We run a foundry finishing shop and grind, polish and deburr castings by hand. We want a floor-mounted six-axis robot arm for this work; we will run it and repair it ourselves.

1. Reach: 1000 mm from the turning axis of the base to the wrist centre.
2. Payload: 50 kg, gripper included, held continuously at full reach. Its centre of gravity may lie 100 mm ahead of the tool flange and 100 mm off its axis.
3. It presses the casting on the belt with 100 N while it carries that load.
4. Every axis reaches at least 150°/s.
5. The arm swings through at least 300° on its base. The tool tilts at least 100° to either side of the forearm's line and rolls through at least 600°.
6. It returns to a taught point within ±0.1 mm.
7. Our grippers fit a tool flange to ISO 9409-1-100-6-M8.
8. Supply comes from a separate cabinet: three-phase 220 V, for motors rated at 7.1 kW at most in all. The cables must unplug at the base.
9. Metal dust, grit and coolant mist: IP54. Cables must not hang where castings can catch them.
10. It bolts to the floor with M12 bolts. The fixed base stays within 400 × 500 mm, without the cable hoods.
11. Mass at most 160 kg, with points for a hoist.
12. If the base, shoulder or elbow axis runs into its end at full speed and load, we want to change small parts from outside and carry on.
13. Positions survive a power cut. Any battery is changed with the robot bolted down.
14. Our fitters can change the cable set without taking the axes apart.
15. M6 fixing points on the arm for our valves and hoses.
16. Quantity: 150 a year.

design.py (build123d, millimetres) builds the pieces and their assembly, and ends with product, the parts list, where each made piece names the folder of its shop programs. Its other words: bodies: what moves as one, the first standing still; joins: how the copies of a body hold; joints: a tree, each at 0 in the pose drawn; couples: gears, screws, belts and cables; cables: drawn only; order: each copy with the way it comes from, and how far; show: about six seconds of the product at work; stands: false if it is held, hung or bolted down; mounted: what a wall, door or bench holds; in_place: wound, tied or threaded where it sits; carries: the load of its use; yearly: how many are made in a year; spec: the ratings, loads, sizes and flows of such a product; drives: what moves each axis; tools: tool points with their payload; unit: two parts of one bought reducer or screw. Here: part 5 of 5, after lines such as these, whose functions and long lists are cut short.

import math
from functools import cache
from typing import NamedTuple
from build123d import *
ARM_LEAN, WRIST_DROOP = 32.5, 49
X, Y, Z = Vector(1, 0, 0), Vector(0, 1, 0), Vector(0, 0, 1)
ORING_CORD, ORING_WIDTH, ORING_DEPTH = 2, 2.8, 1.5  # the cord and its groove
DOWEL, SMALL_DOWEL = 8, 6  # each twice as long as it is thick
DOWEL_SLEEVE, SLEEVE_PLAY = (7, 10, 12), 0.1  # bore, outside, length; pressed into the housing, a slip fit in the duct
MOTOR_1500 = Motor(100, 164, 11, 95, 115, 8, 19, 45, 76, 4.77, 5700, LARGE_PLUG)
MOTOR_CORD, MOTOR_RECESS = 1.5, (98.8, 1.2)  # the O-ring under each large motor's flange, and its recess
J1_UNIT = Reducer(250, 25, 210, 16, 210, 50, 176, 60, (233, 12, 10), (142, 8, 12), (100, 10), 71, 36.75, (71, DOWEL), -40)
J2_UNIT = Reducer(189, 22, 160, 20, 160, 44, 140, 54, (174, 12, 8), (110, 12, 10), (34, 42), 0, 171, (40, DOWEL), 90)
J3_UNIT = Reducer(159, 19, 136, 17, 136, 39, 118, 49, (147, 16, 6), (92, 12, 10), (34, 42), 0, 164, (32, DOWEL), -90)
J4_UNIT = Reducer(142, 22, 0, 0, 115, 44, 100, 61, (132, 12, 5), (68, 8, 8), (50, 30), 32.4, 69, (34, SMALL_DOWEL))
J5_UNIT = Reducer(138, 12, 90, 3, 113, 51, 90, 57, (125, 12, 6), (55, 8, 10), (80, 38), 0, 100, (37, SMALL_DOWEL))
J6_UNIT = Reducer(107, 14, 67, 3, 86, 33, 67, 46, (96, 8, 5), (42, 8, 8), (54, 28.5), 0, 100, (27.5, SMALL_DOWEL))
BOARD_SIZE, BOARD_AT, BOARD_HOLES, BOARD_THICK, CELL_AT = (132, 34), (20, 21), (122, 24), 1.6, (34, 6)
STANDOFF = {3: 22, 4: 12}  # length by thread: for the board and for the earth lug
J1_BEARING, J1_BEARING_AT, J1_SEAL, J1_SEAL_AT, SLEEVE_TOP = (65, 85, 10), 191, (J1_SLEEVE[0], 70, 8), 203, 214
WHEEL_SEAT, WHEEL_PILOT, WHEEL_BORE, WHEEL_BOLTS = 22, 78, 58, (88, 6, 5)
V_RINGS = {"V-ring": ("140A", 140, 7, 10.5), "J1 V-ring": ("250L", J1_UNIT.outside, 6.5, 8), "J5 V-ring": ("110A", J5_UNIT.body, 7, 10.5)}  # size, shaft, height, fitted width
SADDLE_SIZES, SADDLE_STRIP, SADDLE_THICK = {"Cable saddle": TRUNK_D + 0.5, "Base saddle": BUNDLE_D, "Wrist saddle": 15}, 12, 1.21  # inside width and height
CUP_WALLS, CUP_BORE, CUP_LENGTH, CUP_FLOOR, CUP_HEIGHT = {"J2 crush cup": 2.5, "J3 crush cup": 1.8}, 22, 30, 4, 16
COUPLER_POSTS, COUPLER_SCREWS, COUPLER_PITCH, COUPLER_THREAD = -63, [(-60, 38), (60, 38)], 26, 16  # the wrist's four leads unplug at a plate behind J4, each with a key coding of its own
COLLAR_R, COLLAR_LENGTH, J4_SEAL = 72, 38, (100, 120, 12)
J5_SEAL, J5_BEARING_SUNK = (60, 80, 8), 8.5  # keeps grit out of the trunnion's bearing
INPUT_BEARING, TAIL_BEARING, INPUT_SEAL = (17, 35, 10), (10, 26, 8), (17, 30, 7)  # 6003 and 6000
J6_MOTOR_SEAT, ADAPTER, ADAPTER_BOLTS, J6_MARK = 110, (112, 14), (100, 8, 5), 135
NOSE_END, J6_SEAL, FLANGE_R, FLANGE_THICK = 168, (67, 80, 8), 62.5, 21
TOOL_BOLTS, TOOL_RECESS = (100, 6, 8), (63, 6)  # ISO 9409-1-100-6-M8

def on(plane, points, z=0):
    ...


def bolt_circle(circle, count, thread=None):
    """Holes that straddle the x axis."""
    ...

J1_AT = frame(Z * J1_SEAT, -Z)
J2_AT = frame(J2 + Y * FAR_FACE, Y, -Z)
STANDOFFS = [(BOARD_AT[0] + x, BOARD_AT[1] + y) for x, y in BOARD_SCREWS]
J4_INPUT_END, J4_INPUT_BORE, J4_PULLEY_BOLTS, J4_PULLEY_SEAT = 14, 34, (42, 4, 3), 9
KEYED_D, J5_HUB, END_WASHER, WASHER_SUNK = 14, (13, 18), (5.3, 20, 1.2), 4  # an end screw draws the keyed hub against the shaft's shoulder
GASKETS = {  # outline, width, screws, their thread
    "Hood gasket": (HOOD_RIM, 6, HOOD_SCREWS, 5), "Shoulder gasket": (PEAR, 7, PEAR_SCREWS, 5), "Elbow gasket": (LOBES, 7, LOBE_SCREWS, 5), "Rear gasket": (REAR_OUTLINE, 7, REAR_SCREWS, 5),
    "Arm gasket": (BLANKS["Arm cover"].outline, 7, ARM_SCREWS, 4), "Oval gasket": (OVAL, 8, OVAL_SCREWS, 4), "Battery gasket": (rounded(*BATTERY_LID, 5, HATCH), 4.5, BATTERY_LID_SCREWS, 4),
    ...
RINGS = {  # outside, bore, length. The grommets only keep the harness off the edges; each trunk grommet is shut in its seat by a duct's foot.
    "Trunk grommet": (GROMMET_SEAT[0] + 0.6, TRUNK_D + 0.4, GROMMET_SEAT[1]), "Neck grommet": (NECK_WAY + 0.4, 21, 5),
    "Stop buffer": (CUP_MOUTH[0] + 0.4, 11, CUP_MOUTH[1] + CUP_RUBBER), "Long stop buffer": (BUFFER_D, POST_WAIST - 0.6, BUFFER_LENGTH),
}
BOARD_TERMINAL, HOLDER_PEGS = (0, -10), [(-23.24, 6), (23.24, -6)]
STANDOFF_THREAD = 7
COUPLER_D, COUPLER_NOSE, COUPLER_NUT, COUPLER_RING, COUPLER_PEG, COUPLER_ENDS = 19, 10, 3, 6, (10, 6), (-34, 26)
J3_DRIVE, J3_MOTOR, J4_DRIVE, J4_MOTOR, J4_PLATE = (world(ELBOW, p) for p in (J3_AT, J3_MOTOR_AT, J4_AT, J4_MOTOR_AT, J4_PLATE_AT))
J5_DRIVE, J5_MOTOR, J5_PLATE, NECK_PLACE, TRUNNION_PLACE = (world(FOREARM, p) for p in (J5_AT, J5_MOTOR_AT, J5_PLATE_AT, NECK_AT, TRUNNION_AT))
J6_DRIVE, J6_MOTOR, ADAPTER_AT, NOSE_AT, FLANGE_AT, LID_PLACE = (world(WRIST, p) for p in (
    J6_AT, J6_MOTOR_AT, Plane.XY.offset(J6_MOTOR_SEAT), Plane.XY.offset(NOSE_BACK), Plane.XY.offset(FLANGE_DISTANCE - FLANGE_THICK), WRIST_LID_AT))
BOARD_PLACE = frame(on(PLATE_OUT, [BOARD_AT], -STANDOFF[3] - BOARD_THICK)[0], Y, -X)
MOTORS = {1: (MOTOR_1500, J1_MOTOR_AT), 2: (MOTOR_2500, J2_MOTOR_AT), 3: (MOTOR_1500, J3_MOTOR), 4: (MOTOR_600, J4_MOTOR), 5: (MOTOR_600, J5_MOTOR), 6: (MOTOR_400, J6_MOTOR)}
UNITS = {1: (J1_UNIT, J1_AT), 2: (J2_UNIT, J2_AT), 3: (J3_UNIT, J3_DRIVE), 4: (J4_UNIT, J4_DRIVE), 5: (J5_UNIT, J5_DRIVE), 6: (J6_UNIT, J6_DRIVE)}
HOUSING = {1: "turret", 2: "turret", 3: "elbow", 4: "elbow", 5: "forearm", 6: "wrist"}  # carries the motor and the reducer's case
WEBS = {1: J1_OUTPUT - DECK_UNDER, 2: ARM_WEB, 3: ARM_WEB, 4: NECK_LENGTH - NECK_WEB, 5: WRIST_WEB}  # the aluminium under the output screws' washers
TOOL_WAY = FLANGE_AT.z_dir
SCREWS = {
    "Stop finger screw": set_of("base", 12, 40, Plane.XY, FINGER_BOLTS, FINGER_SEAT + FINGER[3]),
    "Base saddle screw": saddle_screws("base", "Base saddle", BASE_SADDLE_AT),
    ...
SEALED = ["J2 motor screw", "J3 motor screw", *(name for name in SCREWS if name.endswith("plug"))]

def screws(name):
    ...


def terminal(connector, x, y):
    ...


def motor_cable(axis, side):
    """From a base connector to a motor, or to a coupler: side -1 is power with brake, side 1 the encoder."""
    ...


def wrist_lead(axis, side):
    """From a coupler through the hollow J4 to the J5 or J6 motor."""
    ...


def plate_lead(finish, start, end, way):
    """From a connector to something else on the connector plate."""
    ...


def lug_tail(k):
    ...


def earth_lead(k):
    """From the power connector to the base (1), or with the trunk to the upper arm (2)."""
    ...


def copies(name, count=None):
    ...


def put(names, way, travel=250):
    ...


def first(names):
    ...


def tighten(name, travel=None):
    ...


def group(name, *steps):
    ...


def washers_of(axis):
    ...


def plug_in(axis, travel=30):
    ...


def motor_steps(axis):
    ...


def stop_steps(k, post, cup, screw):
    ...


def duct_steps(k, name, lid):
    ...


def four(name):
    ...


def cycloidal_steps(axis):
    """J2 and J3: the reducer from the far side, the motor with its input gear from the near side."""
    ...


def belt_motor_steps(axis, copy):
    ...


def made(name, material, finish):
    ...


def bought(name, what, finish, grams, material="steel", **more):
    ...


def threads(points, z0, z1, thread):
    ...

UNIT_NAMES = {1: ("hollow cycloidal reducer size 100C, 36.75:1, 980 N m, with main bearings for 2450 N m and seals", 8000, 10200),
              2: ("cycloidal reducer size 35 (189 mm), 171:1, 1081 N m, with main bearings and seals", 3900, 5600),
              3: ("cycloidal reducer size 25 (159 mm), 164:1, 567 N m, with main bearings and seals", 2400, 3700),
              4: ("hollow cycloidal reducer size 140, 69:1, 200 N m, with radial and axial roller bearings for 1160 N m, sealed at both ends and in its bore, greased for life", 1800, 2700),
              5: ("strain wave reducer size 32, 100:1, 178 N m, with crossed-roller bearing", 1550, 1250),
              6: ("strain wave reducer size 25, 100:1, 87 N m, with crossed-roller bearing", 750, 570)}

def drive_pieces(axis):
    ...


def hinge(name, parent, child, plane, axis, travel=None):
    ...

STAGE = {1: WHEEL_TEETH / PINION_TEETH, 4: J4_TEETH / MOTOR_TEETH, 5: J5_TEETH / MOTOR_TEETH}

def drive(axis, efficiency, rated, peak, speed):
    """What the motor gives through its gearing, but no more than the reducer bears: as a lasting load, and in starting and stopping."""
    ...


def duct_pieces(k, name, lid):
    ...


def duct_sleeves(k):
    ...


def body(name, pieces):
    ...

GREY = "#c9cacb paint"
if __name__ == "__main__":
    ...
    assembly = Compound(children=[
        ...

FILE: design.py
        *screws("J5 case screw"),  # J5 case screw
        *screws("J5 cap screw"),  # J5 cap screw
        *screws("J5 motor screw"),  # J5 motor screw
        *screws("J5 plate screw"),  # J5 plate screw
        *screws("J5 motor pulley screw"),  # J5 motor pulley screw
        *screws("J5 pulley screw"),  # J5 pulley screw
        *screws("J5 output screw"),  # J5 output screw
        *screws("Trunnion screw"),  # Trunnion screw
        *screws("Wrist saddle screw"),  # Wrist saddle screw
        *screws("J5 gauge plug"),  # J5 gauge plug
        *screws("Near oval screw"),  # Near oval screw
        *screws("Far oval screw"),  # Far oval screw
        *screws("J6 motor screw"),  # J6 motor screw
        *screws("J6 draw screw"),  # J6 draw screw
        *screws("Adapter screw"),  # Adapter screw
        *screws("J6 case screw"),  # J6 case screw
        *screws("J6 output screw"),  # J6 output screw
        *screws("Wrist lid screw"),  # Wrist lid screw
    ])

product = {
    "name": "Six-axis grinding and polishing robot arm, 1000 mm, 50 kg",
    "yearly": 150,
    "pieces": dict([
        *(made(n, "aluminium A356", GREY) for n in ("Base", "Turret", "Hood", "Shoulder cover", "Upper arm", "Cable duct", "Elbow duct", "Elbow housing", "Elbow cover", "Rear cover", "Forearm", "Oval cover", "Wrist body")),
        *(made(n, "aluminium 6061-T6", GREY) for n in ("J4 collar", "Neck", "Nose ring")),
        *(made(n, "aluminium 6061-T6", "anodised aluminium") for n in ("Motor pulley", "J4 pulley", "J5 pulley", "J5 input cap", "J6 adapter")),
        *(made(n, "aluminium 5052-H32", GREY) for n in ("Arm cover", "Duct lid", "Elbow duct lid", "Wrist lid", "Belt lid", "Battery lid")),
        *(made(n, "aluminium 6063-T6", "aluminium") for n in CUP_WALLS),
        *(made(n, "case-hardening steel 16MnCr5", "steel") for n in ("J1 wheel", "J1 pinion")),
        *(made(n, "steel C45", "blackened steel") for n in ("J1 sleeve", "Stop post", "Shoulder stop post", "Trunnion")),
        made("Long stop post", "structural steel S355", "blackened steel"),
        made("Stop finger", "structural steel S355", "zinc steel"),
        *(made(n, "alloy steel 42CrMo4", "blackened steel") for n in ("J5 input shaft", "Tool flange")),
        *(made(n, "mild steel S235", "zinc steel") for n in ("Connector plate", "Motor plate", "Cable bracket", "Coupler plate")),
        *(made(n, "steel DC01", "zinc steel") for n in (*SADDLE_SIZES, "Bottom cover")),
        made("J4 sleeve", "acetal (POM)", "white plastic"),
        made("Battery board", "FR4", "green"),
        *(made(n, "rubber NBR", "dark grey rubber") for n in (*GASKETS, *RINGS, "Finger buffer")),
        *(piece for axis in MOTORS for piece in drive_pieces(axis)),
        bought("J1 centre gear", UNIT_NAMES[1][0], "steel", 1300, threads=threads(bolt_circle(*WHEEL_BOLTS), -WHEEL_SEAT, 11 - WHEEL_SEAT, WHEEL_BOLTS[2])),
        *(bought(f"J{axis} input gear", UNIT_NAMES[axis][0], "steel", 230) for axis in (2, 3)),
        bought("J4 reducer input", UNIT_NAMES[4][0], "steel", 400, threads=threads(bolt_circle(*J4_PULLEY_BOLTS), -J4_INPUT_END, 7 - J4_INPUT_END, J4_PULLEY_BOLTS[2])),
        bought("J5 wave generator", UNIT_NAMES[5][0], "steel", 400),
        bought("J6 wave generator", UNIT_NAMES[6][0], "steel", 180),
        *(bought(f"J{axis} retaining washer", "mudguard washer {} x {} x {}".format(*END_WASHER), "steel", 3) for axis in (5, 6)),
        bought("Bore circlip", "circlip DIN 472 35 x 1.5", "blackened steel", 3, "spring steel", flexible=True),
        bought("Shaft circlip", "circlip DIN 471 17 x 1", "blackened steel", 1, "spring steel", flexible=True),
        bought("Wave generator circlip", "circlip DIN 471 14 x 1", "blackened steel", 1, "spring steel", flexible=True),
        bought("Coupler socket", "circular connector M16, keyed panel socket, plastic shell, 12 A, one each of four key codings", "black plastic", 12, "PA6-GF30", threads=[{"male": True, "d": COUPLER_THREAD, "pitch": 1, "from": [0, 0, -COUPLER_NOSE], "to": [0, 0, 0]}]),
        bought("Coupler nut", "panel nut M16 x 1", "black plastic", 1, "PA6-GF30", threads=[{"male": False, "d": COUPLER_THREAD, "pitch": 1, "from": [0, 0, 0], "to": [0, 0, -COUPLER_NUT]}]),
        bought("Coupler plug", "circular connector M16, keyed cable plug with coupling ring, plastic shell, 12 A, one each of four key codings", "black plastic", 14, "PA6-GF30",
               threads=[{"male": False, "d": COUPLER_THREAD, "pitch": 1, "from": [0, 0, COUPLER_RING - COUPLER_NOSE], "to": [0, 0, -COUPLER_NOSE]}]),
        bought("Cable tie", "cable tie 290 x 3.6", "black plastic", 1, "PA6", flexible=True),
        bought("J5 key", "parallel key DIN 6885 A 5x5x12", "steel", 2),
        bought("J4 belt", "timing belt HTD 340-5M-9, high-torque grade for 250 N of pull", "black rubber", 12, "rubber"),
        bought("J5 belt", "timing belt HTD 430-5M-9, high-torque grade for 250 N of pull", "black rubber", 15, "rubber"),
        *((f"{n} bearing {side}", {"bought": "BEARING " + size}) for n, size in (("Input", "6003"), ("Tail", "6000")) for side in ("inner", "outer")),
        *(bought(f"Trunnion bearing {side}", "sealed ball bearing 6911-2RS, 55 x 80 x 13", "steel", grams) for side, grams in (("inner", 70), ("outer", 115))),
        *(bought(f"J1 bearing {side}", "ball bearing 6813, 65 x 85 x 10", "steel", grams) for side, grams in (("inner", 50), ("outer", 78))),
        *(bought(f"J{axis} seal", "radial lip seal DIN 3760 {} x {} x {} NBR".format(*size), "black rubber", grams, "rubber NBR") for axis, size, grams in ((1, J1_SEAL, 18), (4, J4_SEAL, 60), (5, J5_SEAL, 28), ("5 input", INPUT_SEAL, 5), (6, J6_SEAL, 22))),
        *(bought(name, f"V-ring face seal V-{size} NBR", "black rubber", grams, "rubber NBR") for (name, (size, *_)), grams in zip(V_RINGS.items(), (28, 35, 22))),
        *((f"J{axis} O-ring", {"bought": f"ORING {bore - 2 * ORING_DEPTH:g}x{ORING_CORD}"}) for axis, bore in ((1, J1_UNIT.spigot), (2, J2_UNIT.spigot), (3, J3_UNIT.spigot), (5, J5_UNIT.spigot), (6, ADAPTER[0]))),
        ("Sleeve O-ring", {"bought": f"ORING {J1_UNIT.hollow - 2 * ORING_DEPTH:g}x{ORING_CORD}"}),
        *((f"J{axis} motor O-ring", {"bought": f"ORING {MOTOR_1500.spigot}x{MOTOR_CORD}"}) for axis in (1, 2, 3)),
        *((f"J{axis} washer", {"bought": f"ISO7089 M{UNITS[axis][0].output_bolts[2]}"}) for axis in WEBS),
        *(bought(name, f"hardened and ground diamond pin {d} x {2 * d}, with a round m6 shank", "steel", grams) for name, d, grams in (("Dowel", DOWEL, 5), ("Small dowel", SMALL_DOWEL, 2))),
        bought("Dowel sleeve", "hardened dowel sleeve {} x {} x {}".format(*DOWEL_SLEEVE), "steel", 4),
        *(bought(name, f"blind self-clinching standoff M{d} x {STANDOFF[d]}", "zinc steel", grams, threads=threads([(0, 0)], STANDOFF[d], STANDOFF[d] - STANDOFF_THREAD, d))
          for name, d, grams in (("Standoff", 3, 2), ("Earth standoff", 4, 3))),
        bought("Power connector", "power inlet: heavy-duty bulkhead connector size 16B, 40 poles and earth, 500 V 16 A", "grey paint", 260, "aluminium"),
        bought("Signal connector", "heavy-duty bulkhead connector size 10B, 42 poles, shielded, 50 V 5 A", "grey paint", 190, "aluminium"),
        bought("Connector seal", "flange gasket for a size 10B bulkhead connector, NBR", "black rubber", 2, "rubber NBR"),
        bought("Power connector seal", "flange gasket for a size 16B bulkhead connector, NBR", "black rubber", 3, "rubber NBR"),
        bought("Earth lug", "ring terminal M4, 2.5 mm2", "tin", 0.5, "copper"),
        *((name, {"bought": f"{s.kind} M{s.thread}x{s.length}" + (" with thread sealant" if name in SEALED else ""), "finish": "blackened steel"}) for name, s in SCREWS.items()),
    ]),
    "bodies": dict([
        body("base", "Base"),
        body("turret", "Turret, J1 O-ring, J1 motor O-ring, J2 motor O-ring, J1 seal, J1 bearing outer, J1 V-ring, Cable bracket, Base saddle-2, Hood gasket, Hood, J2 O-ring, Shoulder gasket, Shoulder cover, "
                       "Shoulder stop post, J2 crush cup, Stop buffer-1, Long stop post, Long stop buffer, " + duct_pieces(1, "Cable duct", "Duct")),
        body("upper arm", f"Upper arm, Arm gasket, Arm cover, Dowel-2, Dowel-3, Cable saddle-1, Cable saddle-2, Earth lug-3, {washers_of(2)}, {washers_of(3)}"),
        body("elbow", "Elbow housing, J3 O-ring, J3 motor O-ring, Elbow gasket, Elbow cover, Rear gasket, Rear cover, Belt gasket, Belt lid, J4 collar, J4 seal, J4 belt, Motor plate-1, "
                      f"Coupler plate, {four('Coupler socket')}, {four('Coupler nut')}, {four('Coupler plug')}, "
                      "Stop post-1, Stop post-2, J3 crush cup-1, J3 crush cup-2, Stop buffer-2, Stop buffer-3, " + duct_pieces(2, "Elbow duct", "Elbow duct")),
        body("forearm", "Forearm, Neck, Neck grommet, Small dowel-1, Small dowel-4, J4 sleeve, Motor plate-2, J5 belt, J5 V-ring, J5 input cap, J5 O-ring, J5 input seal, Bore circlip, "
                        "Input bearing outer, Trunnion, Trunnion bearing inner, Wrist saddle, Oval gasket-1, Oval gasket-2, Oval cover-1, Oval cover-2, " + washers_of(4)),
        body("wrist", "Wrist body, Small dowel-2, Tail bearing outer, Trunnion bearing outer, J5 seal, Wrist gasket, Wrist lid, J6 adapter, Cable tie, Nose ring, J6 seal, J6 O-ring, " + washers_of(5)),
        body("flange", "Tool flange, Small dowel-3"),
        body("J1 input", "J1 centre gear, J1 wheel, J1 bearing inner"),
        body("J1 rotor", "J1 motor rotor, J1 pinion"),
        body("J2 rotor", "J2 motor rotor, J2 input gear"),
        body("J3 rotor", "J3 motor rotor, J3 input gear"),
        body("J4 input", "J4 reducer input, J4 pulley"),
        body("J4 rotor", "J4 motor rotor, Motor pulley-1"),
        body("J5 input", "J5 input shaft, J5 key-1, J5 key-2, Shaft circlip, J5 wave generator, Wave generator circlip, J5 pulley, J5 retaining washer, Input bearing inner, Tail bearing inner"),
        body("J5 rotor", "J5 motor rotor, Motor pulley-2"),
        body("J6 rotor", "J6 motor rotor, J6 wave generator, J6 retaining washer"),
    ]),
    # Every screw has threadlocker, which also seals the threads that run through a wall, and housings meet on liquid gasket; neither is listed
    "joins": [["Cable tie-1", "J6 motor-1", "tie"], *([a, b, "press"] for a, b in [
        ("Trunk grommet-1", "Turret-1"), ("Trunk grommet-2", "Elbow housing-1"), ("Neck grommet-1", "Neck-1"),
        ("Earth standoff-1", "Connector plate-1"), *((c, "Connector plate-1") for c in copies("Standoff", len(STANDOFFS))),
        ("J5 seal-1", "Wrist body-1"), ("J1 seal-1", "Turret-1"), ("J4 seal-1", "J4 collar-1"), ("J6 seal-1", "Nose ring-1"), ("J5 input seal-1", "J5 input cap-1"),
        ("V-ring-1", "Cable duct-1"), ("V-ring-2", "Elbow duct-1"), ("J1 V-ring-1", "J1 reducer case-1"), ("J5 V-ring-1", "J5 reducer case-1"),
        ("Shoulder stop post-1", "Turret-1"), ("Long stop post-1", "Turret-1"), ("Stop post-1", "Elbow housing-1"), ("Stop post-2", "Elbow housing-1"),
        *zip(copies("Stop buffer", 3), ("J2 crush cup-1", *copies("J3 crush cup", 2))), ("Long stop buffer-1", "Long stop post-1"), ("Finger buffer-1", "Stop finger-1"),
        ("Dowel-1", "Base-1"), ("Dowel-2", "Upper arm-1"), ("Dowel-3", "Upper arm-1"), *zip(copies("Small dowel", 4), ("Neck-1", "Wrist body-1", "Tool flange-1", "Neck-1")),
        *zip(copies("Dowel sleeve", 4), ("Turret-1", "Turret-1", "Elbow housing-1", "Elbow housing-1")),
        ("Input bearing inner-1", "J5 input shaft-1"), ("Input bearing outer-1", "J5 input cap-1"), ("Tail bearing inner-1", "J5 input shaft-1"),
        ("J5 wave generator-1", "J5 input shaft-1"), ("Trunnion bearing outer-1", "Wrist body-1"), ("J1 bearing inner-1", "J1 wheel-1"),
        *((c, f"J{axis} motor-1") for axis in MOTORS for c in copies(f"J{axis} motor plug", 2))])],
    "joints": [
        hinge("J1", "base", "turret", J1_AT, Z, [90 - 170, 90 + 170]),  # about the side that faces away from the connectors
        hinge("J2", "turret", "upper arm", J2_AT, Y, [-130 - ARM_LEAN, 75 - ARM_LEAN]),  # from upright
        hinge("J3", "upper arm", "elbow", J3_DRIVE, Y, [-30, 195]),
        hinge("J4", "elbow", "forearm", J4_DRIVE, -X, [-180, 180]),
        hinge("J5", "forearm", "wrist", J5_DRIVE, Y, [WRIST_DROOP - 120, WRIST_DROOP + 120]),
        hinge("J6", "wrist", "flange", J6_DRIVE, TOOL_WAY, [-360, 360]),
        *(hinge(f"J{axis} input", HOUSING[axis], f"J{axis} input", UNITS[axis][1], UNITS[axis][1].z_dir) for axis in STAGE),
        *(hinge(f"J{axis} rotor", HOUSING[axis], f"J{axis} rotor", plane, plane.z_dir) for axis, (_, plane) in MOTORS.items()),
    ],
    "couples": [
        {"follows": "J1 input", "drive": "J1", "ratio": J1_UNIT.ratio, "between": ["J1 centre gear-1", "J1 reducer output-1"], "unit": True},
        {"follows": "J1 rotor", "drive": "J1 input", "ratio": -STAGE[1], "between": ["J1 pinion-1", "J1 wheel-1"]},
        {"follows": "J2 rotor", "drive": "J2", "ratio": J2_UNIT.ratio, "between": ["J2 input gear-1", "J2 reducer output-1"], "unit": True},
        {"follows": "J3 rotor", "drive": "J3", "ratio": -J3_UNIT.ratio, "between": ["J3 input gear-1", "J3 reducer output-1"], "unit": True},
        {"follows": "J4 input", "drive": "J4", "ratio": -J4_UNIT.ratio, "between": ["J4 reducer input-1", "J4 reducer output-1"], "unit": True},
        {"follows": "J5 input", "drive": "J5", "ratio": -J5_UNIT.ratio, "between": ["J5 wave generator-1", "J5 reducer output-1"], "unit": True},
        *({"follows": f"J{axis} rotor", "drive": f"J{axis} input", "between": [f"Motor pulley-{axis - 3}", f"J{axis} pulley-1"], "belt": f"J{axis} belt-1"} for axis in (4, 5)),
        {"follows": "J6 rotor", "drive": "J6", "ratio": -J6_UNIT.ratio, "between": ["J6 wave generator-1", "J6 reducer output-1"], "unit": True},
    ],
    # At full reach and load, J2's peak tilts the J1 main bearing with 2330 of its 2450 N m, and J3's peak tilts the J4 bearing with 1040 of its 1160 N m.
    "drives": [drive(1, 0.8, 980, 2450, 175), drive(2, 0.8, 1081, 1960, 175), drive(3, 0.8, 567, 1417, 180), drive(4, 0.8, 200, 500, 220), drive(5, 0.7, 178, 433, 250), drive(6, 0.7, 87, 204, 330)],
    "tools": [{"on": "Tool flange-1", "at": tuple(FLANGE_AT.offset(FLANGE_THICK).origin), "payload_kg": 50}],
    # Supply, all from the cabinet through the two base connectors; its two-channel stop circuit cuts the drives and drops the brakes:
    #   six servo drives, 3 x 220 V: J2 13.8 A (41 A peak) on 2.5 mm2 and three 16 A poles a phase; J1 and J3 8.2 A (25 A) on 1.5 mm2 and two poles;
    #     J4 and J5 3.6 A (11 A) and J6 2.4 A (7 A) on 0.5 mm2 and one pole: 30 poles, and 7 for the brakes and their return
    #   brakes 24 V, 0.8 A each on J1 to J3 and 0.3 A on J4 to J6, one relay output each: a pair in the motor's orange power cable
    #   encoders 5 V, 0.1 A each, serial pair to the axis's drive, which also carries the reading of the motor's thermistor: the green cable
    #   encoder back-up 3.4 V, 0.2 mA, from the battery board's 3.6 V cells and Schottky diodes through the red two-core lead to the six encoder cables at the signal connector
    #   protective earth: a core in each power cable, which earths the link that carries the motor, and leads of their own to connector plate, base and upper arm
    "cables": [
        *(motor_cable(axis, side) for axis in MOTORS for side in (-1, 1)),
        *(wrist_lead(axis, side) for axis in (5, 6) for side in (-1, 1)),
        plate_lead("red TPU", terminal("Signal", 10, 8), on(BOARD_PLACE, [(BOARD_TERMINAL[0], BOARD_TERMINAL[1] - 4)], BOARD_THICK + 4)[0], -Z),
        plate_lead("yellow TPU", terminal("Power", -38, 0), lug_tail(0), -Y), earth_lead(1), earth_lead(2),
    ],
    "order": [
        first("Base"), put("Dowel-1", Z), put("Earth lug-2", -Z), tighten("Base earth screw"), tighten("Grease outlet plug"),
        group("J1 sleeve", first("J1 sleeve"), put("Sleeve O-ring", Z, 120)), put("@J1 sleeve", Z),
        group("J1 reducer", first("J1 reducer case, J1 reducer output, J1 centre gear"), put("J1 O-ring", Z, 30), put("J1 wheel", Z, 30), tighten("J1 wheel screw"),
              put("J1 bearing inner, J1 bearing outer", Z, 30)),
        group("turret", first("Turret"), put("J1 seal", -Z), put("@J1 reducer", -Z), put("J1 V-ring", -Z), *map(tighten, ("J1 case screw", "Grease inlet plug", "Grease vent plug", "Deck plug")),
              *stop_steps(0, "Shoulder stop post-1", "J2 crush cup", "J2 cup screw"), put("Long stop post", Y), put("Long stop buffer", Y), put(duct_sleeves(1), Y), put("Trunk grommet-1", Y)),
        put("@turret", Z), put(washers_of(1), -Z), tighten("J1 output screw"),
        group("stop finger", first("Stop finger"), put("Finger buffer", -Y, 30)), put("@stop finger", Y), tighten("Stop finger screw"),
        group("bracket", first("Cable bracket"), put("Base saddle-2", -X, 30), tighten("Bracket saddle screw")), put("@bracket", Z), tighten("Bracket screw"),
        group("J1 motor", *motor_steps(1), put("J1 motor O-ring", -Z, 60), put("J1 pinion", -Z, 60), tighten("J1 pinion screw", 40)), put("@J1 motor", Z, 400), tighten("J1 motor screw", 350),
        *cycloidal_steps(2),
        group("upper arm", first("Upper arm"), put("Dowel-2, Dowel-3", -Y), tighten("J2 outlet plug"), tighten("J3 outlet plug")),
        put("@upper arm", Y), put(washers_of(2), Y), tighten("J2 output screw"),
        put("Earth lug-3", Y), tighten("Arm earth screw"),
        group("J4 reducer", first("J4 reducer case, J4 reducer output, J4 reducer input"), put("J4 pulley", X, 30), tighten("J4 pulley screw")),
        group("J4 collar", first("J4 collar"), put("J4 seal", -X, 30)),
        group("elbow", first("Elbow housing"), *cycloidal_steps(3), put("@J4 reducer", -X), put("@J4 collar", -X), tighten("J4 case screw"),
              group("couplers", first("Coupler plate"), put(four("Coupler socket"), X, 30), put(four("Coupler nut"), -X, 30), put(four("Coupler plug"), -X, 30)),
              {"put": ["@couplers"], "path": [[3, 0, 0], [0, 0, 46], [250, 0, 0]]}, tighten("Coupler plate screw"),
              belt_motor_steps(4, 1), {"put": ["J4 belt-1"], "in_place": "threaded"}, put("@J4 motor", X), tighten("J4 plate screw"),
              *stop_steps(1, "Stop post-1", "J3 crush cup-1", "J3 upper cup screw"), *stop_steps(2, "Stop post-2", "J3 crush cup-2", "J3 lower cup screw"),
              put(duct_sleeves(2), Y), put("Trunk grommet-2", Y), put("Belt gasket", Y), put("Belt lid", Y), tighten("Belt lid screw"),
              group("neck", first("Neck"), put("Small dowel-1", X, 30), put("Small dowel-4", -X, 30)), put("J4 sleeve", -X), put("@neck", -X), put(washers_of(4), -X), tighten("J4 output screw")),
        put("@elbow", -Y), put(washers_of(3), Y), tighten("J3 output screw"), put("Neck grommet", -X),
        group("J5 cap", first("J5 input cap"), put("J5 O-ring", Y, 40), put("J5 input seal", -Y, 30)),
        group("J5 input", first("J5 input shaft"), put("J5 key-2", X, 20), put("Input bearing inner, Input bearing outer", -Y, 50), put("Shaft circlip", -Y, 40), put("@J5 cap", -Y, 60),
              put("Bore circlip", Y, 50), put("J5 wave generator", Y, 50), put("Wave generator circlip", Y, 30), put("Tail bearing inner, Tail bearing outer", Y, 40)),
        group("J5 reducer", first("J5 reducer case, J5 reducer output"), put("J5 V-ring", Y, 70)),
        group("wrist", first("Wrist body"), put("Small dowel-2", -Y, 60), put("@J5 reducer", -Y, 80), put(washers_of(5), Y), tighten("J5 output screw"),
              put("Trunnion bearing inner, Trunnion bearing outer", Y, 50), put("J5 seal", Y, 30)),
        group("J6 motor", first("J6 motor, J6 motor rotor"), put("J6 adapter", TOOL_WAY, 50), tighten("J6 motor screw"), put("J6 wave generator", TOOL_WAY, 50),
              put("J6 retaining washer", TOOL_WAY, 30), tighten("J6 draw screw")),
        group("nose", first("Nose ring"), put("J6 seal", TOOL_WAY, 30), put("J6 O-ring", -TOOL_WAY, 30)),
        group("flange", first("Tool flange"), put("Small dowel-3", -TOOL_WAY, 30)),
        group("forearm", first("Forearm"), {"put": ["@wrist"], "path": [[0, J5_UNIT.spigot_length + 2, 0], tuple(TOOL_WAY * 250)]}, tighten("J5 case screw"),
              put("Trunnion", Y), tighten("Trunnion screw"), tighten("J5 gauge plug"), put("@J5 input", -Y), tighten("J5 cap screw"),
              put("J5 key-1", -Y, 30), put("J5 pulley", -Y, 40), put("J5 retaining washer", -Y, 30), tighten("J5 pulley screw"),
              belt_motor_steps(5, 2), put("@J5 motor", -Y), tighten("J5 plate screw"), {"put": ["J5 belt-1"], "in_place": "threaded"},
              put("@J6 motor", TOOL_WAY), tighten("Adapter screw"), put("J6 reducer case, J6 reducer output", TOOL_WAY), put("@nose", TOOL_WAY), tighten("J6 case screw"),
              put("@flange", TOOL_WAY), tighten("J6 output screw"), plug_in(6, 40), {"put": ["Cable tie-1"], "in_place": "tied"}, put("Wrist saddle", Y), tighten("Wrist saddle screw")),
        put("@forearm", -X),
        *({"put": copies(name), "path": [[26, 0, 0], [0, 0, up]]} for name, up in (("Upper neck screw", 80), ("Lower neck screw", -60))),
        put("Cable saddle-1, Cable saddle-2", Y), tighten("Arm saddle screw"), put("Arm gasket", Y), put("Arm cover", Y), tighten("Arm cover screw"),
        *duct_steps(1, "Cable duct", "Duct"), *duct_steps(2, "Elbow duct", "Elbow duct"),
        group("connector plate", first("Connector plate"), put(", ".join([*copies("Standoff", len(STANDOFFS)), "Earth standoff"]), Y, 30), put("Connector seal, Power connector seal", Y, 30),
              put("Power connector, Signal connector", Y, 40), tighten("Connector screw"), put("Earth lug", -Y, 30), tighten("Earth screw"), put("Battery board", -Y, 30), tighten("Board screw")),
        put("Connector gasket", Y), put("@connector plate", Y), tighten("Connector plate screw"), put("Battery gasket", Y), {"put": ["Battery lid-1"], "path": [[0, 8, 0], [-8, 0, 0], [0, 60, 0]]}, tighten("Battery lid screw"),
        put("Base saddle", -Z), tighten("Base saddle screw"), put("Bottom gasket", -Z), put("Bottom cover", -Z), tighten("Bottom cover screw"),
        put("Hood gasket", Z), put("Hood", Z, 120), tighten("Hood screw", 170),
        put("Shoulder gasket", -Y), put("Shoulder cover", -Y), tighten("Shoulder cover screw"),
        put("Elbow gasket", -Y), put("Elbow cover", -Y), tighten("Elbow cover screw"),
        put("Rear gasket", X), put("Rear cover", X), tighten("Rear cover screw"),
        put("Oval gasket-1", -Y), put("Oval cover-1", -Y), tighten("Near oval screw"), put("Oval gasket-2", Y), put("Oval cover-2", Y), tighten("Far oval screw"),
        put("Wrist gasket", LID_PLACE.z_dir, 30), put("Wrist lid", LID_PLACE.z_dir, 30), tighten("Wrist lid screw", 30),
    ],
    "show": [
        {"move": {"J1": -60, "J2": -55, "J3": 40, "J5": -25}, "seconds": 1.3},
        {"move": {"J1": 35, "J2": -30, "J3": 28, "J5": 52}, "seconds": 1.4},
        {"move": {"J1": 15, "J4": 50, "J5": 80, "J6": 180}, "seconds": 1.1},
        {"move": {"J1": 40, "J4": -50, "J5": 80, "J6": -180}, "seconds": 1.3},
        {"move": {"J1": 0, "J2": 0, "J3": 0, "J4": 0, "J5": 0, "J6": 0}, "seconds": 1.2},
    ],
    "carries": [{"on": ["Tool flange-1"], "newtons": 490}],
    "stands": False,
    "mounted": ["Base-1"],
    "spec": {"grams": 140000, "volts": 220, "watts": 7100, "ip": 54, "mates": [["Tool flange-1", f"PCD {TOOL_BOLTS[0]}"]]},
}
